We sell spares for pocket bikes and mini quads, and we want our own recoil pull starter for the 47/49 cc two-stroke. It's a wear part on a very common engine, so plan on 100,000 a year. It has to sell cheaply: aim for €2.50 to make, packed. We're a small-engine parts maker with our own toolroom. They build tools with sliding sides, but none with cores that unscrew. Assembly is by hand at a bench, two minutes each at most.

It bolts to the crankcase with three M4 cap screws, 75 mm apart in a triangle centred on the crank. The flywheel has four dogs on its face, 90° apart on a ring 22 to 32 mm across, each 4 mm wide with upright flanks. Their tips are 12 mm inside the crankcase face and their roots 17 mm. We want at least 3 mm of bite, and nothing touching once the engine runs. Seen from the engine, the crank turns anticlockwise. The fan breathes through the starter, so leave at least 15 cm² open. The body can stand out 28 mm from the crankcase, and the whole thing can be 165 mm long with the handle home. Keep it under 250 g.

Getting over compression takes 5 N·m, and nobody should have to pull harder than 200 N for it. A 200 N yank mustn't break anything. One pull should give at least four turns of the crank in no more than 0.95 m of rope, and it should bite within the first 30 mm. The handle must go home by itself every time. These bikes live outside, in mud, frost and petrol, and get dropped.

The designer's answer:

**What one pull has to do**

Four turns of the crank inside 0.95 m of rope sets the scale of the pulley. Some rope is lost before the dogs bite, so I plan five pulley turns. The drive is one to one, since gears would add pieces to a €2.50 product. At 200 N, 5 N·m needs a radius of 25 mm. The strength case is 200 N on the handle with the rope at its largest radius.

**Reaching the dogs, then leaving them alone**

The dogs face the starter, so the drive has to move along the crank's axis. Pawls that swing outward need a cup to catch in, and this flywheel has none. A toothed ring held against the dogs by a spring would ratchet on every turn of a running engine. I choose a cog that rises when the rope is pulled.

Four lugs inside the pulley's hub run in four helical grooves on the cog. They raise it 5 mm in 36°, then meet upright shoulders and drive it. The cog's top stands 10.5 mm past the mounting face at rest and 15.5 mm when raised. That clears the dog tips by 1.5 mm and then overlaps them by 3.5 mm. Each tooth has an upright driving flank and a sloping back, so a firing engine pushes the cog away.

The cog sits inside the hub. Stacked on the pulley's front face, the same cog would start 7.9 mm further in, and the housing would grow from 24.5 to 32.4 mm deep, over the 28 mm limit.

**Making the cog rise, and come home**

The cog climbs only if something holds it back while the pulley turns. An acetal drag washer sits on a shoulder of the fixed post, pressed by a coil spring: 1.9 N/mm × 8.9 mm = 17 N. At a friction of 0.12, the shoulder and the spring's end together give 17 × 0.12 × (4.95 + 6.05) = 22 N·mm. I estimate that the lift needs about 16 N·mm, which is to be tested. Below a friction of 0.09 the cog would stay down, so the shoulder must be kept free of the post's grease, or the cog spring made stiffer.

Four tabs on the washer lie between four keys in the cog's bore, with 50° of free turn. When the handle snaps home, the pulley stops and the cog spins on, screwing itself out by up to 36°. Because 50° is more than 36°, a light return spring can take it back without turning the drag washer. The price is slack: up to 86° before full lift, or 50 mm of rope on the outer turn. The teeth may then need up to 90° more to meet the dogs.

**Five turns of rope in a shallow cup**

The mounting holes limit the housing's bore to 79 mm. Five turns of 3 mm rope in single file on this drum would reach a radius of 40.8 mm, which is more than the bore has. Laid two abreast in a 6.2 mm groove, they reach 34.7 mm inside 35.7 mm flanges. The rope's centre runs at 27.3, 30.25 and 33.2 mm, which gives 2π × 148.3 = 932 mm of pull.

The inner two turns set the size of the drum. With the rewind spring's 0.22 N·m they need 5,220 / 200 = 26.1 mm. Friction at the post, 0.1 × 5.5 mm, and some 2.5% at the eyelet add about 1.2 mm, both guesses to be tested. A drum of 22.5 mm radius would hold these turns at 24 mm and ask for 218 N even before friction, so the drum has 25.8 mm. Its flanges stop 0.9 mm clear of the cup's wall behind the slots. The air ring round the pulley is 7.7 cm², which with 8.9 cm² of slots in front of it makes 16.6 cm².

The pulley is 30% glass-filled nylon, with hub, lugs, drum and spring arbor in one moulding. At 200 N × 33.2 mm = 6.6 N·m, each lug carries about 113 N on some 6 mm², or 18 MPa.

**Winding it back**

The hub fills the middle of the drum, so the rewind spring lies flat under the pulley in a case 64 mm across. It is a 4 × 0.5 mm tempered strip, about 2.85 m long. At rest it is 6.8 turns from its free shape: 8,580 N·mm² × 42.7 rad / 2,850 mm = 0.13 N·m, or 3.9 N on the outer turn of rope before friction. Five turns later it gives 0.22 N·m, with more than one turn left before it is solid. The knot in the pulley is therefore the outward stop, and the spring never is.

**A housing that breathes**

The housing is die-cast A380. A nylon one would be lighter, but its post would creep under the centre screw near a hot engine. Twenty-one ribs join the cup to the flange. The twenty full slots between them are about 7.3 × 13.8 mm each, 20 cm² in all. The two die halves meet on the cone through these slots, so they need no slides. The three screws fall in gaps beside the ribs, where a 7 mm cap head has at least 0.5 mm to spare each side.

The 11 mm post is cored from outside, to keep its wall near the 2 mm of the floor. Rope pull bends it at the foot: 200 N × 10.4 mm / 122 mm³ = 17 MPa.

**Outlet and handle**

The rope reaches the outlet at 7° to 16° from straight, so a plated steel eyelet with rounded ends takes the rubbing. On its outer turn the taut rope clears the rounded corner of its channel by only about 0.4 mm. The eyelet is sunk 0.3 mm, and the handle parks on the boss round it. The handle is unfilled PA6, since plain polypropylene cracks when knocked in frost.

**Making 100,000 within €2.50**

Most pieces are tooled. The cog is die cast and tumbled, with no machining; a cut steel cog would not suit the cost aim. Its grooves have splayed flanks, so four straight slides can form them. Windows in the pulley's floor let a straight core form the undersides of the lugs. Neither tool needs an unscrewing core. The retaining washer is stamped, the eyelet cold headed, and the handle and drag washer moulded. The rope and the M4×10 screw are bought.

**Order of assembly**

1. Rivet the eyelet into the outlet and grease the post, but not its shoulder.
2. Push the rewind spring into its case from a wire keeper, so nobody handles a loose coil.
3. Knot and wind the rope on the pulley, then lower it and turn it until the spring's hook catches.
4. Twist the greased cog down over the lugs. Add the return spring, drag washer, cog spring and retaining washer.
5. Fit the screw with threadlocker.
6. Lead the rope through the outlet and handle, and knot it.
7. Put the rope in the pulley's rim notch and wind in 2.7 turns of preload.

Everything inside drops in from the engine side.

**Check against the brief**

- Mounting: met; three 5 mm holes for M4, 75 mm apart.
- Direction: met; seen from the engine, the rope turns the pulley anticlockwise.
- Bite: not yet shown; 3.5 mm as drawn, or 3.25 mm with the grooves' play taken up. That leaves 0.25 mm over the 3 mm asked for the tolerances of housing, pulley and cog, which must be added up.
- Nothing touching once the engine runs: missed if the handle is let fly, and to be tested for vibration. At rest the cog clears the dogs by 1.5 mm, or 1.0 mm with the pulley pushed up to its stop, but only a light spring holds it down against vibration and snap-back. Snap-back can lift it the full 5 mm, and I know no cheap cure. I ask the buyer: may its sloping backs briefly knock the dogs as the handle gets home?
- Body depth and length: met, 24.5 mm of 28 and 147 mm of 165.
- Mass: estimated at 204 g, to be weighed.
- Air: met, about 16.6 cm² open past the pulley, behind 20 cm² of slots. The three screw heads hide at most 0.8 cm², which leaves 15.8 against 15.
- 5 N·m within 200 N: to be tested, with nothing in hand on the last two turns. They need 5,220 / 27.3 = 191 N with the rewind spring, and (5,220 + 110) × 1.025 / 27.3 = 200 N with the friction that I guess at the post and the eyelet. If it proves higher, the drum must grow, and the rope's channel with it. Before friction, the first turn needs about 155 N and the middle two about 171 N.
- 200 N yank: worked stresses are low in the post and lugs; the whole load path is to be tested.
- Crank turns and rope: met, at least 4.5 turns after the slack, in 0.93 m, of which the slack and four turns take 0.84 m.
- Bite within 30 mm: missed; with the teeth at their worst place it can take 102 mm. The cog's free turn is 29 mm of that. Even eight teeth and no free turn would need 47 mm, so I ask the buyer: will 102 mm do?
- Handle goes home: to be tested, dry and dirty as well as greased.
- Mud, frost, petrol and drops: to be tested. Nothing is sealed, and the two coil springs are bare steel, so they must become stainless or be coated.
- Cost: not costed; the €2.50, packed, must be worked out before tools are ordered. The unmachined cog, one-piece pulley and stamped washer serve it.
- Two minutes' assembly: to be timed.

Some weak spots stay open. The cog's return relies on grease; if it hangs when dry, the return spring must be stiffer, and the cog spring with it, or the cog would no longer rise. The rewind strip works close to its elastic limit at full pull, 220 N·mm / 0.167 mm³ = 1,320 MPa, so its grade and fatigue life must be settled before release. A thicker rope would fit but shorten the stroke. The eyelet needs a cranked anvil, and the handle may sink a little at its throat.

To the buyer: please order no tools until you have answered on the late bite and the knock.

design.py (build123d, millimetres) builds the pieces and their assembly, and ends with product, the parts list, where each made piece names the folder of its shop programs. Its other words: bodies: what moves as one, the first standing still; joins: how the copies of a body hold; joints: a tree, each at 0 in the pose drawn; flexible: thin and springy; stops: copies that meet at the end of a range; loops: pins that close a linkage; couples: gears, screws, belts and cables; springs: their two ends; cables: drawn only; order: each copy with the way it comes from, and how far; show: about six seconds of the product at work; stands: false if it is held, hung or bolted down; mounted: what a wall, door or bench holds; set: formed after fitting; part_of: the larger machine; in_place: wound, tied or threaded where it sits; yearly: how many are made in a year; spec: the ratings, loads, sizes and flows of such a product; turn: leaves its place by turning; lead: screwed in along its way.

FILE: design.py
from math import acos, atan2, cos, degrees, hypot, pi, radians, sin, sqrt, tan

from build123d import *


# Housing
DEPTH, FLANGE_R, FLANGE_T, BORE_R = 24.5, 47.5, 2.2, 39.5
FLANGE_Z = DEPTH - FLANGE_T
FLOOR, WALL, SILL = 2, 2, 8.5
CORE_DRAFT, DRAFT, ROOT_R = 3, 1.5, 0.5
HOLE_D, HOLE_SPACING, HOLE_ANGLE = 5, 75, 55  # mates with the crankcase of the 47/49 cc engine: three M4 screws
VENT_PITCH, RIBS, FIRST_RIB = 15, 21, 182.5
RIB_TOP_W, RIB_FOOT_W, RIB_FOOT_Z = 3.3, 2, 1.5
VENT_CORNER_R, VENT_CORNER_T = 1, 0.6  # the vents' upper corners are round at the bore
LAST_RIB = FIRST_RIB + (RIBS - 1) * VENT_PITCH - 360
BLIND_ARC, BLIND_Y = 50, 7.9  # the blind wall ends short of a mounting screw's head, where it would be too thin to cast
MARK_D, MARK_DEPTH, MARK_ANGLES = 5, 0.15, (32.5, 212.5, 272.5, 332.5)  # ejector marks
CHANNEL_X, CHANNEL_Y, CHANNEL_W, CHANNEL_L, CHANNEL_WALL = -49.6, 21.6, 21, 32, 2.5
OUTLET_X, OUTLET_Z, BOSS_D = -56.3, 12.5, 17.5
FOOT_D, JOURNAL_D, STEM_D = 13.5, 11, 8  # stepped post
FOOT_Z, SHOULDER_Z, POST_Z = 2.5, 19.2, 26.3
LAND_D, LAND_Z = JOURNAL_D + 0.25, 5.5  # fills the wide end of the pulley's drafted bore, against rocking
POST_CORE_D, POST_CORE_DEPTH = 7, 16.5
SCREW_D, SCREW_L, SCREW_PITCH = 4, 10, 0.7
CASE_R, CASE_Z, CASE_GAP = 32, 6, 14  # wall round the rewind spring, with a gap in degrees for its hook

# Pulley
PULLEY_R, PULLEY_T, BACK_Z = 35.7, 1.7, CASE_Z + 0.6
DRUM_R, GROOVE_W, GROOVE_FLARE = 25.8, 6.2, 0.1  # the rope lies two abreast, with room for a sixth turn
GROOVE_Z = BACK_Z + PULLEY_T
PULLEY_Z = GROOVE_Z + GROOVE_W + PULLEY_T
HUB_R, HUB_ROOT_R, HUB_WALL, HUB_Z = 18.2, 18.5, 1.3, 34.5
GUIDE_R, GUIDE_Z = 15.8, 24.5  # the hub's narrower bore that guides the cog
COLLAR_R, RUNNING_PLAY, END_FLOAT = 7, 0.2, 0.3
GUSSETS, GUSSET_ANGLE, GUSSET_R, GUSSET_H, GUSSET_T = 6, 42.5, 32.7, 2.7, 1.3
WEB_T = 1.2  # in the hollow drum, under each gusset
POCKET_ANGLE, POCKET_R, POCKET_W, POCKET_H, POCKET_WALL = GUSSET_ANGLE + 30, 33.3, 13, 7, 1.3  # knot pocket
ROPE_HOLE_D, BELL_R, NOTCH_W = 4.2, 1.2, 3.5
ARBOR_R, ARBOR_LEAD_IN, ARBOR_SLOT_W, ARBOR_SLOT_END = 11, 0.8, 1.2, 125  # snail for the rewind spring
LUGS, LUG_R, LUG_Z, LUG_H, LUG_ARC, FLANK = 4, 13.6, 18.8, 4, 14, 20

# Cog
COG_R, COG_BORE_R, COG_DRAFT, COG_Z = 15.6, 11.4, 2, 35
TEETH, TOOTH_ANGLE, TOOTH_H, VALLEY_ARC, BACK_ARC = 4, 31, 4.5, 25, 48
VALLEY_R, TOOTH_EDGE_R = 6, 0.4
LIFT, LIFT_ARC, CAM_PLAY, CAM_PLAY_ARC = 5, 36, 0.25, 1  # left-hand helical grooves
LEAD = LIFT * 360 / LIFT_ARC
LUG_ANGLE = -22  # the grooves face along X and Y, as the die's slides do
KEYS, KEY_W, KEY_R, KEY_Z = 4, 3.2, 8.4, POST_Z - LIFT - END_FLOAT  # keys for the drag washer
LEDGE_R, LEDGE_Z = COLLAR_R + 0.3, GROOVE_Z + 1.2  # seat of the return spring

# Washers, cog spring and return spring
WASHER_D, WASHER_T, WASHER_HOLE = 20, 1.2, 4.3
DRAG_R, DRAG_T, DRAG_HUB_D, DRAG_PLAY = 8.3, 1.5, 10.6, 0.2
TAB_R, TAB_W, FREE_ARC = 10.2, 3.4, 50  # the keys' free turn between the tabs lets the cog sink home while the washer stands
COIL_D, COIL_WIRE, COIL_TURNS, COIL_FREE = 13, 0.9, 2, 14.5  # 17 N on the drag washer
COIL_Z = SHOULDER_Z + DRAG_T
RETURN_D, RETURN_WIRE, RETURN_TURNS, RETURN_FREE = 16.2, 0.5, 2.5, 19.5  # 0.65 N on the cog at home, 1 N lifted

# Rewind spring
STRIP_W, STRIP_T, STRIP_TURNS, STRIP_PITCH = 4, 0.5, 20, 0.83
HOOK_R, HOOK_TAIL, HOOK_PIN_D = 1.8, 1.5, 2.8  # both ends are annealed
FREE_TURNS = 13.2  # out of its case; in it, the strip lies slack at 17.3 turns and solid at 26.5
SPIRAL_IN, SPIRAL_OUT = ARBOR_R + 0.3, CASE_R - 0.7

# Rope and eyelet
ROPE_D, ROPE_TURNS, ROPE_PITCH, KNOT_D, PULL = 3, 5, 2.95, 7, 200
KNOT_RISE = sqrt(KNOT_D ** 2 - ROPE_HOLE_D ** 2) / 2  # of a knot's middle over the hole that it stops at
ROPE_IN, ROPE_Z = DRUM_R + ROPE_D / 2, GROOVE_Z + (GROOVE_W + ROPE_PITCH) / 2  # the first turn starts under the knot
ROPE_SEATS = [(ROPE_IN + k // 2 * ROPE_PITCH, ROPE_Z - k % 2 * ROPE_PITCH) for k in range(ROPE_TURNS)]
ROPE_OUT = ROPE_SEATS[-1][0]
PULL_ARC, STROKE = 360 * ROPE_TURNS, sum(2 * pi * r for r, _ in ROPE_SEATS)
EYELET_D, EYELET_PLAY, EYELET_BORE, EYELET_RIM_D, EYELET_RIM_T, EYELET_BELL_R = 7, 0.15, 4.5, 9.5, 1.5, 1.5
LIP_D, LIP_T, LIP_R = 8.8, 1, 0.9  # the eyelet's tail, riveted over inside the channel
EYELET_X = OUTLET_X + 0.3  # sunk, so that the handle seats on the boss
LIP_X = CHANNEL_X + CHANNEL_WALL + (DEPTH - OUTLET_Z) * tan(radians(CORE_DRAFT))
EYELET_L = LIP_X - EYELET_X

# Handle: a canted grip with a short and a long horn, from the stem's end
STEM_W, GRIP_T, CROWN_R, HANDLE_ROLL = 11, 11.4, 900, 8
BACK = ((-26.5, 33.5), (-43, -13), (-37.5, -46.5))
SHORT_HORN = ((-16.5, 33.5), (-22.5, 20), (-24, STEM_W / 2))
LONG_HORN = ((-31, -46.5), (-31.8, -28), (-22.5, -STEM_W / 2))
SHORT_BLEND, LONG_BLEND, TIP_R, FINGER_EDGE_R, BACK_EDGE_R = 7, 17, 3.5, 2.4, 1.2
KNOT_SEAT_X, KNOT_POCKET_W, KNOT_POCKET_T, KNOT_SEAT_D = -22, 11, 8, 4.7  # in the head of the T
HORN_POCKET_T, POCKET_DRAFT = 5.4, 0.6
HORN_POCKETS = (((-24.3, 7.2), (-25.8, 17), (-22, 31.3)), ((-25.3, -7.2), (-33.4, -22), (-33.7, -44.2)))  # their floors
POCKETS_X = BACK[1][0] - 2
KNOT_X = OUTLET_X + KNOT_SEAT_X - sqrt(KNOT_D ** 2 - KNOT_SEAT_D ** 2) / 2
MOUTH = (LIP_X + LIP_T, CHANNEL_Y, OUTLET_Z)


def slope(angle):
    return tan(radians(angle))


def polar(r, angle, z=0):
    return (r * cos(radians(angle)), r * sin(radians(angle)), z)


def bore_at(z):
    """The cone on which the die halves meet: the flange's bore above the sill, the cup's outside below it."""
    return BORE_R - (DEPTH - z) * slope(CORE_DRAFT)


def turned(points, start=0, arc=360):
    """An (r, z) outline revolved about the axis; a third number rounds that corner."""
    with BuildPart() as ring:
        with BuildSketch(Plane.XZ.rotated((0, 0, start))) as section:
            Polygon(*[p[:2] for p in points], align=None)
            for r, z, radius in [p for p in points if len(p) == 3]:
                fillet(section.vertices().sort_by_distance((r, z))[0], radius)
        revolve(axis=Axis.Z, revolution_arc=arc)
    return ring.part


def wound(points, start, end, lead):
    """An (r, z) outline, as it lies at angle 0, swept along a helix between two angles; a negative lead is left-handed."""
    low = start if lead > 0 else end
    with BuildPart() as piece:
        with BuildLine():
            path = Helix(abs(lead), abs(lead) * (end - start) / 360, COG_R, lefthand=lead < 0)
        with BuildSketch(Plane.XZ):
            Polygon(*points, align=None)
        sweep(path=path, is_frenet=True)
    return Location((0, 0, lead * low / 360), (0, 0, low)) * piece.part


def housing_room():
    """The inside of the cup and of the rope channel."""
    with BuildPart() as room:
        for top, bottom, radius in ((DEPTH, SILL, BORE_R), (SILL, FLOOR, bore_at(SILL) - WALL)):
            inset = CHANNEL_WALL + (DEPTH - top) * slope(CORE_DRAFT)
            with BuildSketch(Plane.XY.offset(top)) as plan:
                Circle(radius)
                with Locations((CHANNEL_X + inset, CHANNEL_Y)):
                    RectangleRounded(CHANNEL_L + 6, CHANNEL_W - 2 * inset, 4.2 - inset, align=(Align.MIN, Align.CENTER))
                fillet([v for v in plan.vertices() if abs(hypot(v.X, v.Y) - radius) < 0.01 and v.X < 0], inset - 0.5)
            extrude(amount=bottom - top, taper=CORE_DRAFT)
        fillet(room.faces().sort_by(Axis.Z)[0].edges(), ROOT_R)
    return room.part


def vent_rib():
    outline = [(-RIB_FOOT_W / 2, 0), (RIB_FOOT_W / 2, 0), (RIB_TOP_W / 2, FLANGE_Z), (-RIB_TOP_W / 2, FLANGE_Z)]
    side = [(CASE_R, RIB_FOOT_Z), (bore_at(RIB_FOOT_Z), RIB_FOOT_Z), (FLANGE_R - 0.2, FLANGE_Z), (CASE_R, FLANGE_Z)]
    with BuildPart() as rib:
        with BuildSketch(Plane.YZ):
            Polygon(*outline, align=None)
        extrude(amount=FLANGE_R)
        with BuildSketch(Plane.YZ) as head:
            Polygon(*outline, align=None)
            with Locations((0, DEPTH - FLANGE_T / 2)):
                Rectangle(2 * RIB_TOP_W, FLANGE_T)
            fillet(head.vertices().group_by(Axis.Y)[1].sort_by(Axis.X)[1:-1], VENT_CORNER_R)
        extrude(amount=BORE_R + VENT_CORNER_T)
        add(turned(side, -VENT_PITCH, 2 * VENT_PITCH), mode=Mode.INTERSECT)
    return rib.part


def blind_wall():
    """The wall on both sides of the rope channel."""
    with BuildPart() as wall:
        add(turned([(CASE_R, RIB_FOOT_Z), (bore_at(RIB_FOOT_Z), RIB_FOOT_Z), (bore_at(SILL) + WALL, SILL),
                    (bore_at(FLANGE_Z) + WALL, FLANGE_Z), (CASE_R, FLANGE_Z)], LAST_RIB, BLIND_ARC))
        split(bisect_by=Plane((0, BLIND_Y, FLANGE_Z), z_dir=(0, 1, slope(DRAFT))))
    return wall.part


def channel_box():
    with BuildPart() as box:
        with BuildSketch(Plane.XY.offset(DEPTH)):
            with Locations((CHANNEL_X, CHANNEL_Y)):
                RectangleRounded(CHANNEL_L, CHANNEL_W, CHANNEL_WALL, align=(Align.MIN, Align.CENTER))
        extrude(amount=-DEPTH, taper=1)
        fillet(box.edges().group_by(Axis.Z)[0], 2)
        with BuildSketch(Plane.YZ.offset(CHANNEL_X + WALL)):
            with Locations((CHANNEL_Y, OUTLET_Z)):
                Circle(BOSS_D / 2)
        extrude(amount=OUTLET_X - CHANNEL_X - WALL, taper=DRAFT)
        fillet(box.faces().sort_by(Axis.X)[0].edges(), 1)
    return box.part


def make_housing():
    lean, hole_circle = (CASE_Z - FLOOR) * slope(CORE_DRAFT), HOLE_SPACING / 2 / cos(radians(30))
    with BuildPart() as housing:
        # cup, flange, the ribs between the vents, and the rope channel with its outlet boss
        add(turned([(0, 0), (bore_at(0), 0), (bore_at(SILL), SILL), (0, SILL)]))
        fillet(housing.edges().sort_by(Axis.Z)[0], 1)
        with BuildSketch(Plane.XY.offset(FLANGE_Z)):
            Circle(FLANGE_R)
        extrude(amount=FLANGE_T)
        with PolarLocations(0, RIBS, FIRST_RIB, RIBS * VENT_PITCH):
            add(vent_rib())
        add(blind_wall())
        add(channel_box())
        add(housing_room(), mode=Mode.SUBTRACT)
        # spring case, with the pin for the outer hook
        add(turned([(CASE_R - 1, 1), (CASE_R - 1, FLOOR), (CASE_R, FLOOR, ROOT_R), (CASE_R + lean, CASE_Z), (CASE_R + WALL, CASE_Z),
                    (CASE_R + WALL + lean, FLOOR, ROOT_R), (CASE_R + WALL + 1, FLOOR), (CASE_R + WALL + 1, 1)], 0, 360 - CASE_GAP))
        with BuildSketch(Plane.XY.offset(FLOOR)):
            with Locations((SPIRAL_OUT + HOOK_R, 0)):
                Circle(HOOK_PIN_D / 2)
        extrude(amount=CASE_Z - FLOOR, taper=DRAFT)
        # post, cored from outside and tapped through
        add(turned([(SCREW_D / 2, 1), (FOOT_D, 1), (FOOT_D, FLOOR), (FOOT_D / 2 + 0.2, FLOOR, ROOT_R), (FOOT_D / 2, FOOT_Z),
                    (LAND_D / 2, FOOT_Z), (LAND_D / 2, LAND_Z), (JOURNAL_D / 2, LAND_Z), (JOURNAL_D / 2, SHOULDER_Z),
                    (STEM_D / 2, SHOULDER_Z), (STEM_D / 2, POST_Z), (SCREW_D / 2, POST_Z)]))
        with BuildSketch():
            Circle(POST_CORE_D / 2)
        extrude(amount=POST_CORE_DEPTH, taper=CORE_DRAFT, mode=Mode.SUBTRACT)
        # mounting holes, ejector marks and the eyelet's seat
        with Locations((0, 0, DEPTH)):
            with PolarLocations(hole_circle, 3, HOLE_ANGLE):
                Hole(HOLE_D / 2, FLANGE_T)
            with Locations(*[polar(hole_circle, a) for a in MARK_ANGLES]):
                Hole(MARK_D / 2, MARK_DEPTH)
        with Locations(Location((OUTLET_X, CHANNEL_Y, OUTLET_Z), (0, -90, 0))):
            CounterBoreHole(EYELET_D / 2, EYELET_RIM_D / 2 + 0.25, EYELET_X - OUTLET_X + EYELET_RIM_T, EYELET_L + 2)
    return housing.part


def thread_section(play):
    """Section of a lug, or with play of the groove that it runs in."""
    half = lambda r: LUG_H / 2 + play - (GUIDE_R - r) * slope(FLANK)
    inner, outer = LUG_R - 2 * play, GUIDE_R + 0.5
    return [(inner, LUG_Z - half(inner)), (outer, LUG_Z - half(outer)), (outer, LUG_Z + half(outer)), (inner, LUG_Z + half(inner))]


def lug_window():
    """The way up through the hub's floor by which the mould forms a lug's underside."""
    top = LUG_Z - LEAD * LUG_ARC / 720
    return turned([(LUG_R - 0.5, BACK_Z), (GUIDE_R + 0.35, BACK_Z), (GUIDE_R + 0.15, top), (LUG_R - 0.05, top)], 0, LUG_ARC)


def rope_groove(reach=PULLEY_R + 1):
    """The groove between the flanges, a little wider toward its broken rims."""
    low, high = GROOVE_Z, GROOVE_Z + GROOVE_W
    side = [(PULLEY_R - 0.6, GROOVE_FLARE), (PULLEY_R, 0.5), (reach, 0.5)]
    return turned([(DRUM_R, high, 1), (DRUM_R, low, 1), *[(r, low - flare) for r, flare in side], *[(r, high + flare) for r, flare in side[::-1]]])


def rope_hole():
    """From the back up into the knot pocket, at the groove's root; the rope bends over its bell mouth."""
    r, high = ROPE_HOLE_D / 2, GROOVE_Z + GROOVE_W + GROOVE_FLARE
    bell = r + BELL_R + 0.05
    hole = turned([(0, BACK_Z), (bell + 0.15, BACK_Z), (bell, high), (r + 0.02, high, BELL_R), (r, PULLEY_Z), (0, PULLEY_Z)])
    return Pos(polar(ROPE_IN, POCKET_ANGLE)) * hole


def drum_hollows():
    """Cored from the back between hub and drum, clear of the rope hole."""
    inner, outer, top = GUIDE_R + PULLEY_T, DRUM_R - PULLEY_T, PULLEY_Z - PULLEY_T
    with BuildPart() as hollows:
        add(turned([(inner, BACK_Z), (outer, BACK_Z), (outer - 0.15, top, ROOT_R), (inner + 0.15, top, ROOT_R)]))
        with BuildSketch(Plane.XY.offset(BACK_Z)):
            with PolarLocations((inner + outer) / 2, GUSSETS, GUSSET_ANGLE):
                Rectangle(10, WEB_T)
            with Locations(polar(ROPE_IN, POCKET_ANGLE)):
                Circle(ROPE_HOLE_D / 2 + BELL_R + PULLEY_T)
        extrude(amount=top - BACK_Z, taper=-1, mode=Mode.SUBTRACT)
    return hollows.part


def arbor():
    """A snail: its nose draws the spring's hook along, and its ramp lifts the hook over when the pulley runs back."""
    inner = ARBOR_R - WALL
    corners = [(-ARBOR_R, 0), (ARBOR_R, 0), (inner, 0), (-inner, 0), polar(COLLAR_R + ARBOR_SLOT_W, ARBOR_SLOT_END)]
    with BuildPart() as snail:
        with BuildSketch(Plane.XY.offset(BACK_Z)):
            with BuildLine():
                edge = sleeve = CenterArc((0, 0), COLLAR_R, ARBOR_SLOT_END, 360 - ARBOR_SLOT_END)
                for corner in (*corners, sleeve @ 0):
                    edge = TangentArc(edge @ 1, corner, tangent=edge % 1)
            make_face()
        extrude(amount=FOOT_Z - BACK_Z, taper=1)
        add(turned([(ARBOR_R - ARBOR_LEAD_IN, FOOT_Z), (ARBOR_R, FOOT_Z), (ARBOR_R, FOOT_Z + 2 * ARBOR_LEAD_IN)]), mode=Mode.SUBTRACT)
    return snail.part


def make_pulley():
    bore, collar_z = (JOURNAL_D + RUNNING_PLAY) / 2, SHOULDER_Z - END_FLOAT
    with BuildPart() as pocket:
        with BuildSketch(Plane.XY.offset(PULLEY_Z)):
            with Locations((HUB_R - 3, 0)):
                RectangleRounded(POCKET_R - HUB_R + 3, POCKET_W, 1.8, align=(Align.MIN, Align.CENTER))
        extrude(amount=POCKET_H, taper=1)
        with BuildSketch(Plane.XY.offset(PULLEY_Z)):
            RectangleRounded(2 * (POCKET_R - POCKET_WALL), POCKET_W - 2 * POCKET_WALL, 0.6)
        extrude(amount=POCKET_H, taper=-1, mode=Mode.SUBTRACT)
        Cylinder(HUB_R - 0.5, 2 * HUB_Z, mode=Mode.SUBTRACT)
    with BuildPart() as gusset:
        with BuildSketch(Plane.XY.offset(PULLEY_Z)):
            Rectangle(2 * GUSSET_R, GUSSET_T)
        extrude(amount=GUSSET_H, taper=1)
        add(turned([(HUB_R - 0.5, PULLEY_Z), (GUSSET_R, PULLEY_Z), (HUB_R - 0.5, PULLEY_Z + GUSSET_H)], -10, 20), mode=Mode.INTERSECT)
    with BuildPart() as pulley:
        # collar, floor, the two flanges, the hub and the arbor, bored through for the post
        add(turned([(0, BACK_Z), (PULLEY_R, BACK_Z), (PULLEY_R, PULLEY_Z), (HUB_ROOT_R, PULLEY_Z, ROOT_R), (HUB_R, HUB_Z), (HUB_R - HUB_WALL, HUB_Z),
                    (HUB_R - HUB_WALL - 0.1, GUIDE_Z + 2), (GUIDE_R + 0.15, GUIDE_Z), (GUIDE_R, GROOVE_Z, ROOT_R),
                    (COLLAR_R, GROOVE_Z, 0.3), (COLLAR_R - 0.1, collar_z), (0, collar_z)]))
        add(arbor())
        add(turned([(0, FOOT_Z), (bore + 0.35, FOOT_Z), (bore + 0.15, FOOT_Z + 0.4), (bore, collar_z), (0, collar_z)]), mode=Mode.SUBTRACT)
        add(rope_groove(), mode=Mode.SUBTRACT)
        add(drum_hollows(), mode=Mode.SUBTRACT)
        with PolarLocations(0, GUSSETS, GUSSET_ANGLE):
            add(gusset.part)
        # knot pocket with its rope hole, and the rim notch for preloading
        add(pocket.part.rotate(Axis.Z, POCKET_ANGLE))
        add(rope_hole(), mode=Mode.SUBTRACT)
        with BuildSketch(Plane.XY.offset(PULLEY_Z).rotated((0, 0, POCKET_ANGLE))):
            with Locations((-PULLEY_R, 0)):
                SlotOverall(2 * NOTCH_W, NOTCH_W)
        extrude(amount=-PULLEY_T, mode=Mode.SUBTRACT)
        # lugs that lift and drive the cog
        with PolarLocations(0, LUGS, LUG_ANGLE):
            add(lug_window(), mode=Mode.SUBTRACT)
            add(wound(thread_section(0), 0, LUG_ARC, -LEAD))
    return pulley.part


def cog_groove():
    """A helical groove that ends at an upright drive shoulder, where it opens to the cog's underside."""
    shoulder, floor_r = LIFT_ARC + LUG_ARC, LUG_R - CAM_PLAY
    with BuildPart() as groove:
        add(wound(thread_section(CAM_PLAY), -5, shoulder + 5, -LEAD))
        with BuildSketch(Plane.XY.offset(GROOVE_Z - 1)):
            with Locations(Location(polar(floor_r, LIFT_ARC - CAM_PLAY_ARC), (0, 0, -LUG_ANGLE - COG_DRAFT))):
                Rectangle(10, 8, align=(Align.CENTER, Align.MIN))
        extrude(amount=LUG_Z - LIFT - GROOVE_Z)
        add(turned([(floor_r, 0), (GUIDE_R, 0), (GUIDE_R, GUIDE_Z), (floor_r, GUIDE_Z)], -CAM_PLAY_ARC, shoulder + CAM_PLAY_ARC), mode=Mode.INTERSECT)
    return groove.part

def make_cog():
    valley, foot_r = COG_Z - TOOTH_H, COG_BORE_R - (COG_Z - LEDGE_Z) * slope(COG_DRAFT)
    with BuildPart() as gap:
        with BuildSketch(Plane.XY.offset(valley)):
            Rectangle(2 * COG_R, 2 * COG_R, align=(Align.CENTER, Align.MIN))
        extrude(amount=2 * TOOTH_H, taper=-COG_DRAFT)
        root = valley - TOOTH_H * VALLEY_ARC / BACK_ARC
        add(wound([(KEY_R, root), (HUB_R, root), (HUB_R, COG_Z + TOOTH_H), (KEY_R, COG_Z + TOOTH_H)], -5, VALLEY_ARC + BACK_ARC + 5, TOOTH_H * 360 / BACK_ARC), mode=Mode.INTERSECT)
        for angle, radius in ((VALLEY_ARC, VALLEY_R), (0, ROOT_R)):
            fillet(gap.edges().sort_by_distance(polar(COG_BORE_R + 2, angle, valley))[0], radius)
    with BuildPart() as cog:
        add(turned([(LEDGE_R + 0.1, GROOVE_Z), (COG_R - ROOT_R, GROOVE_Z), (COG_R, GROOVE_Z + ROOT_R), (COG_R, COG_Z), (COG_BORE_R, COG_Z),
                    (foot_r, LEDGE_Z, ROOT_R), (LEDGE_R, LEDGE_Z)]))
        with PolarLocations(0, TEETH, TOOTH_ANGLE):
            add(gap.part, mode=Mode.SUBTRACT)
        bore = cog.faces().filter_by(GeomType.CONE).sort_by(SortBy.AREA)[-1]
        fillet(bore.edges().filter_by_position(Axis.Z, valley - 1, COG_Z + 1), TOOTH_EDGE_R)
        with PolarLocations(0, LUGS, LUG_ANGLE):
            add(cog_groove(), mode=Mode.SUBTRACT)
        with BuildSketch(Plane.XY.offset(LEDGE_Z)):
            with PolarLocations(KEY_R, KEYS):
                Rectangle(4, KEY_W, align=(Align.MIN, Align.CENTER))
        extrude(amount=KEY_Z - LEDGE_Z, taper=COG_DRAFT)
    return cog.part


def make_drag_washer():
    """Pressed on the post's shoulder by the cog spring, it holds the cog back by its tabs while the lugs lift it.
    It overlaps the pulley's collar, and its hub stops under the retaining washer, which limits the pulley's end float."""
    with BuildPart() as washer:
        with BuildSketch():
            Circle(DRAG_R)
            with PolarLocations(0, KEYS):
                RectangleRounded(TAB_R, TAB_W, ROOT_R, align=(Align.MIN, Align.CENTER))
        extrude(amount=DRAG_T, taper=1)
        with BuildSketch():
            Circle(DRAG_HUB_D / 2)
        extrude(amount=POST_Z - SHOULDER_Z - DRAG_PLAY, taper=0.6)
        fillet(washer.edges().filter_by(GeomType.CIRCLE).filter_by_position(Axis.Z, DRAG_T - 0.1, DRAG_T + 0.1).sort_by(SortBy.LENGTH)[-1], 0.3)
        Hole((STEM_D + DRAG_PLAY) / 2)
        chamfer(washer.faces().sort_by(Axis.Z)[0].inner_wires()[0].edges(), 0.3)
    return washer.part


def spiral_radii():
    """The strip's distance from the axis at each half turn: open round the arbor, close-packed at the case."""
    halves = 2 * STRIP_TURNS
    slack = SPIRAL_OUT - STRIP_TURNS * STRIP_PITCH - SPIRAL_IN
    return [SPIRAL_OUT - (halves - k) * STRIP_PITCH / 2 - slack * (1 - k / halves) ** 7 for k in range(halves + 1)]


def make_rewind_spring():
    inner, outer = SPIRAL_IN - 2 * HOOK_R, SPIRAL_OUT + 2 * HOOK_R
    crossings = [(r * (-1) ** k, 0) for k, r in enumerate(spiral_radii())]
    with BuildPart() as spring:
        with BuildLine() as path:
            strip = Line((inner, -HOOK_TAIL), (inner, 0))
            for point in (*crossings, (outer, 0)):
                strip = TangentArc(strip @ 1, point, tangent=strip % 1)
            Line((outer, 0), (outer, HOOK_TAIL))
        with BuildSketch(Plane.XZ.offset(HOOK_TAIL)):
            with Locations((inner, STRIP_W / 2)):
                Rectangle(STRIP_T, STRIP_W)
        sweep(path=path.wire())
    return spring.part


def coil(outer, wire, length):
    with BuildPart() as spring:
        with BuildSketch():
            Circle(outer / 2)
            Circle(outer / 2 - wire, mode=Mode.SUBTRACT)
        extrude(amount=length)
    return spring.part


def make_cog_spring():
    return coil(COIL_D, COIL_WIRE, POST_Z - COIL_Z)


def make_return_spring():
    """Under the drag washer, it presses the cog home by its ledge."""
    return coil(RETURN_D, RETURN_WIRE, SHOULDER_Z - LEDGE_Z)


def eyelet_blank(tail):
    """The eyelet before it is set, with the tail that stands out into the channel."""
    bore, body, rim = EYELET_BORE / 2, (EYELET_D - EYELET_PLAY) / 2, EYELET_RIM_D / 2
    return turned([(bore, -tail), (body, -tail), (body, EYELET_L - EYELET_RIM_T),
                   (rim, EYELET_L - EYELET_RIM_T), (rim, EYELET_L), (bore, EYELET_L, EYELET_BELL_R)])


def make_eyelet():
    wall = Plane((0, 0, 0), z_dir=(slope(CORE_DRAFT), 0, -1))
    with BuildPart() as eyelet:
        add(eyelet_blank(LIP_T / 2))
        with BuildSketch(wall):
            Circle(LIP_D / 2)
        extrude(amount=LIP_T)
        Cylinder(EYELET_BORE / 2, 4 * LIP_T, mode=Mode.SUBTRACT)
        lip = eyelet.faces().filter_by(wall).sort_by(Axis.Z)[0]
        fillet(lip.edges(), LIP_R)
    return eyelet.part


def handle_body():
    with BuildPart() as body:
        with BuildSketch() as plan:
            with BuildLine():
                for arc in (BACK, SHORT_HORN, LONG_HORN):
                    ThreePointArc(*arc)
                Line(BACK[0], SHORT_HORN[0])
                Line(BACK[-1], LONG_HORN[0])
                Polyline(SHORT_HORN[-1], (0, STEM_W / 2), (0, -STEM_W / 2), LONG_HORN[-1])
            make_face()
            for corner, radius in ((SHORT_HORN[-1], SHORT_BLEND), (LONG_HORN[-1], LONG_BLEND), (SHORT_HORN[0], TIP_R), (LONG_HORN[0], TIP_R)):
                fillet(plan.vertices().sort_by_distance(corner)[0], radius)
        extrude(amount=GRIP_T)
        draft(body.faces().sort_by(Axis.Z)[1:-1], Plane.XY, DRAFT)
        with Locations((0, 0, GRIP_T / 2 - CROWN_R)):
            Cylinder(CROWN_R, 100, rotation=(0, 90, 0), mode=Mode.INTERSECT)
        fillet(body.faces().sort_by(Axis.Z)[-1].edges().sort_by(Axis.X)[1:-1], FINGER_EDGE_R)
        fillet(body.faces().sort_by(Axis.X)[0].edges().sort_by(Axis.Z)[1:], BACK_EDGE_R)
        mirror(about=Plane.XY)
    return body.part


def handle_pockets():
    """Rope bore, knot pocket and the cored horns, all open to the back."""
    with BuildPart() as pockets:
        for first, _, last in HORN_POCKETS:
            with BuildSketch(Plane.YZ.offset(POCKETS_X)):
                with Locations(((first[1] + last[1]) / 2, 0)):
                    RectangleRounded(abs(last[1] - first[1]) - 0.2, HORN_POCKET_T, 1.5)
        extrude(amount=-POCKETS_X, taper=POCKET_DRAFT)
        with BuildSketch():
            for floor in HORN_POCKETS:
                with BuildLine():
                    ThreePointArc(*floor)
                    Polyline(floor[-1], (POCKETS_X, floor[-1][1]), (POCKETS_X, floor[0][1]), floor[0])
                make_face()
        extrude(amount=GRIP_T, both=True, mode=Mode.INTERSECT)
        with BuildSketch(Plane.YZ.offset(KNOT_SEAT_X)):
            RectangleRounded(KNOT_POCKET_W, KNOT_POCKET_T, 3)
        extrude(amount=POCKETS_X - KNOT_SEAT_X, taper=-POCKET_DRAFT)
        with BuildSketch(Plane.YZ.offset(KNOT_SEAT_X)):
            Circle(KNOT_SEAT_D / 2)
        extrude(amount=-KNOT_SEAT_X, taper=POCKET_DRAFT)
    return pockets.part


def make_handle():
    with BuildPart() as handle:
        add(handle_body())
        add(handle_pockets(), mode=Mode.SUBTRACT)
    return handle.part


def make_rope():
    """The five turns that lie in the groove, and the knotted end in the pulley's pocket."""
    with BuildPart() as rope:
        with BuildSketch(Plane.XZ):
            with Locations(*ROPE_SEATS):
                Circle(ROPE_D / 2)
        revolve(axis=Axis.Z)
        with Locations(polar(ROPE_IN, POCKET_ANGLE, ROPE_Z)):
            Cylinder(ROPE_D / 2 - 0.1, PULLEY_Z - ROPE_Z + 1, align=(Align.CENTER, Align.CENTER, Align.MIN))
        with Locations(polar(ROPE_IN, POCKET_ANGLE, PULLEY_Z + KNOT_RISE)):
            Sphere(KNOT_D / 2)
    return rope.part


def make_rope_end():
    """The rope's other end: its knot in the handle, and the length that lies in the stem and the eyelet."""
    with BuildPart() as end:
        Sphere(KNOT_D / 2)
        with BuildSketch(Plane.YZ):
            Circle(ROPE_D / 2)
        extrude(amount=MOUTH[0] - KNOT_X)
    return end.part


def make_retaining_washer():
    with BuildPart() as washer:
        with BuildSketch():
            Circle(WASHER_D / 2)
            Circle(WASHER_HOLE / 2, mode=Mode.SUBTRACT)
        extrude(amount=WASHER_T)
    return washer.part


def make_screw():
    with BuildPart() as screw:
        Cylinder(3.5, SCREW_D, align=(Align.CENTER, Align.CENTER, Align.MIN))
        chamfer(screw.edges().sort_by(Axis.Z)[-1], 0.35)
        Cylinder(SCREW_D / 2, SCREW_L, align=(Align.CENTER, Align.CENTER, Align.MAX))
        with BuildSketch(Plane.XY.offset(SCREW_D)):
            RegularPolygon(1.5, 6, major_radius=False)
        extrude(amount=-2.2, mode=Mode.SUBTRACT)
    return screw.part


if __name__ == "__main__":
    assembly = Compound(children=[
        Location() * make_housing(),  # Housing-1
        Location((LIP_X, CHANNEL_Y, OUTLET_Z), (0, -90, 0)) * make_eyelet(),  # Eyelet-1
        Location((0, 0, FLOOR)) * make_rewind_spring(),  # Rewind spring-1
        Location() * make_pulley(),  # Pulley-1
        Location() * make_rope(),  # Rope-1
        Location() * make_cog(),  # Cog-1
        Location((0, 0, LEDGE_Z)) * make_return_spring(),  # Return spring-1
        Location((0, 0, SHOULDER_Z), (0, 0, (FREE_ARC - 360 / KEYS) / 2)) * make_drag_washer(),  # Drag washer-1
        Location((0, 0, COIL_Z)) * make_cog_spring(),  # Cog spring-1
        Location((0, 0, POST_Z)) * make_retaining_washer(),  # Retaining washer-1
        Location((0, 0, POST_Z + WASHER_T)) * make_screw(),  # Screw-1
        Location((OUTLET_X, CHANNEL_Y, OUTLET_Z), (HANDLE_ROLL, 0, 0)) * make_handle(),  # Handle-1
        Location((KNOT_X, CHANNEL_Y, OUTLET_Z)) * make_rope_end(),  # Rope end-1
    ])

LEAVES_AT = degrees(atan2(MOUTH[1], MOUTH[0]) - acos(ROPE_OUT / hypot(*MOUTH[:2])))
UP, OUT = [0, 0, 1], [-1, 0, 0]

product = {
    "name": "Recoil pull starter",
    "yearly": 100000,
    "part_of": "47/49 cc two-stroke engine",
    "stands": False,
    "mounted": ["Housing-1"],
    "pieces": {
        "Housing": {"folder": "housing", "material": "aluminium A380", "finish": "#2e2c30 paint"},  # powder coat
        "Eyelet": {"folder": "eyelet", "material": "cold-heading steel C10C", "finish": "zinc steel", "set": True},
        "Rewind spring": {"folder": "rewind_spring", "material": "spring steel", "finish": "steel", "flexible": True},
        "Pulley": {"folder": "pulley", "material": "PA6-GF30", "finish": "#2a292d plastic"},
        "Cog": {"folder": "cog", "material": "aluminium A380", "finish": "aluminium"},
        "Return spring": {"folder": "return_spring", "material": "spring steel", "finish": "steel"},
        "Drag washer": {"folder": "drag_washer", "material": "acetal (POM)", "finish": "black plastic"},
        "Cog spring": {"folder": "cog_spring", "material": "spring steel", "finish": "steel"},
        "Retaining washer": {"folder": "retaining_washer", "material": "steel DC01", "finish": "zinc steel"},
        "Handle": {"folder": "handle", "material": "PA6", "finish": "#302f33 plastic"},
        "Rope": {"bought": "braided nylon starter rope 3 mm, 1.1 m", "material": "nylon rope", "finish": "white fabric", "grams": 5.5},
        "Rope end": {"bought": "knotted end of the starter rope", "material": "nylon rope", "finish": "white fabric", "grams": 0.2},
        "Screw": {"bought": "ISO4762 M4x10", "finish": "blackened steel"},
    },
    "bodies": {"frame": ["Housing-1"], "pulley": ["Pulley-1", "Rope-1"], "cog": ["Cog-1"], "drag": ["Drag washer-1"], "handle": ["Handle-1", "Rope end-1"]},
    "joins": [["Eyelet-1", "Housing-1", "stake"], ["Rope-1", "Pulley-1", "linked"],
              ["Screw-1", "Housing-1", "glue"]],  # threadlocker in the tapped hole
    "joints": [
        {"name": "spin", "type": "hinge", "on": "frame", "moves": "pulley", "at": [0, 0, OUTLET_Z], "axis": UP, "range": [0, PULL_ARC]},
        {"name": "lift", "type": "screw", "on": "pulley", "moves": "cog", "at": [0, 0, LUG_Z], "axis": [0, 0, -1], "pitch": -LEAD, "range": [0, LIFT_ARC]},
        {"name": "drag", "type": "turn-slide", "on": "cog", "moves": "drag", "at": [0, 0, COIL_Z], "axis": UP, "range": {"slide": [-LIFT, 0], "turn": [-FREE_ARC, 0]}},
        # the handle is free on its rope, and its outward stop is the knot in the pulley
        {"name": "pull", "type": "slide", "on": "frame", "moves": "handle", "at": [OUTLET_X, CHANNEL_Y, OUTLET_Z], "axis": OUT, "range": [0, STROKE]},
    ],
    "stops": [{"joint": "pull", "at": 0, "between": ["Handle-1", "Housing-1"]},
              {"joint": "drag.turn", "at": 0, "between": ["Drag washer-1", "Cog-1"]},
              {"joint": "drag.turn", "at": -FREE_ARC, "between": ["Drag washer-1", "Cog-1"]},
              {"joint": "lift", "at": 0, "between": ["Cog-1", "Pulley-1"]},
              {"joint": "lift", "at": LIFT_ARC, "between": ["Cog-1", "Pulley-1"]}],
    # the hand drives the pulley and the spring drives the handle, at a ratio that changes with each layer of rope; this is the mean
    "couples": [{"follows": "pull", "drive": "spin", "ratio": STROKE / PULL_ARC, "cable": True}],
    # the drag washer runs on the post, and stays on its shoulder while the cog's keys slide past
    "loops": [{"between": ["drag", "frame"], "at": [0, 0, COIL_Z], "axis": UP}],
    "springs": [{"copy": "Cog spring-1", "from": ["drag", [0, 0, COIL_Z]], "to": ["frame", [0, 0, POST_Z]]},
                {"copy": "Return spring-1", "from": ["cog", [0, 0, LEDGE_Z]], "to": ["drag", [0, 0, SHOULDER_Z]]},
                {"copy": "Rewind spring-1", "from": ["frame", [SPIRAL_OUT + 2 * HOOK_R, HOOK_TAIL, FLOOR + STRIP_W / 2]],
                 "to": ["pulley", [SPIRAL_IN - 2 * HOOK_R, -HOOK_TAIL, FLOOR + STRIP_W / 2]]}],
    "cables": [{"d": ROPE_D, "finish": "white fabric", "through": [
        ["pulley", polar(ROPE_IN, POCKET_ANGLE - 30, OUTLET_Z), polar(1, POCKET_ANGLE + 40)],
        ["frame", polar(ROPE_OUT, LEAVES_AT, OUTLET_Z), polar(1, LEAVES_AT + 90)], ["frame", MOUTH, polar(1, LEAVES_AT + 90)],
        ["frame", [OUTLET_X, CHANNEL_Y, OUTLET_Z], OUT], ["handle", [KNOT_X, CHANNEL_Y, OUTLET_Z], OUT]]}],
    "order": [
        {"put": ["Housing-1"]},
        {"put": ["Eyelet-1"], "from": OUT, "travel": 15},
        {"put": ["Rewind spring-1"], "from": UP, "travel": 30},  # pushed out of its wire keeper and greased; the rim notch preloads it to the drawn turns at the end
        {"group": "reel", "steps": [{"put": ["Pulley-1"]}, {"put": ["Rope-1"], "in_place": "wound"}]},
        {"put": ["@reel"], "from": UP, "travel": 30},  # onto the greased post, turning it until the hook drops down the arbor's ramp and catches
        {"put": ["Cog-1"], "path": [[0, 0, LIFT], [0, 0, 25]], "lead": -LEAD, "at": [0, 0, 0]},  # grooves and keys greased
        {"put": ["Return spring-1"], "from": UP, "travel": 30},
        {"put": ["Drag washer-1"], "from": UP, "travel": 25},
        {"put": ["Cog spring-1"], "from": UP, "travel": 25},
        {"put": ["Retaining washer-1"], "from": UP, "travel": 15},
        {"put": ["Screw-1"], "from": UP, "travel": 25},
        {"put": ["Handle-1"], "from": OUT, "travel": 20},
        {"put": ["Rope end-1"], "in_place": "tied"},
    ],
    "spec": {"size": [147, None, 35], "mates": [["Housing-1", "PCD 86.6"]],
             "work": [{"drive": "spin", "by": "spring", "out": "pull", "travel": STROKE, "newtons": 1.5}],
             "loads": [{"on": "Handle-1", "newtons": PULL, "way": OUT}, {"joint": "spin", "newton_metres": PULL * ROPE_OUT / 1000}]},
    "show": [{"move": {"spin": FREE_ARC, "drag.turn": -FREE_ARC}, "seconds": 0.5},
             {"move": {"spin": FREE_ARC + LIFT_ARC, "lift": LIFT_ARC}, "seconds": 0.8},
             {"move": {"spin": 540}, "seconds": 2},
             {"move": {"spin": 540 - LIFT_ARC, "lift": 0}, "seconds": 0.7},
             {"move": {"spin": 540 - LIFT_ARC - FREE_ARC, "drag.turn": 0}, "seconds": 0.3},
             {"move": {"spin": 0}, "seconds": 1.7}],
}
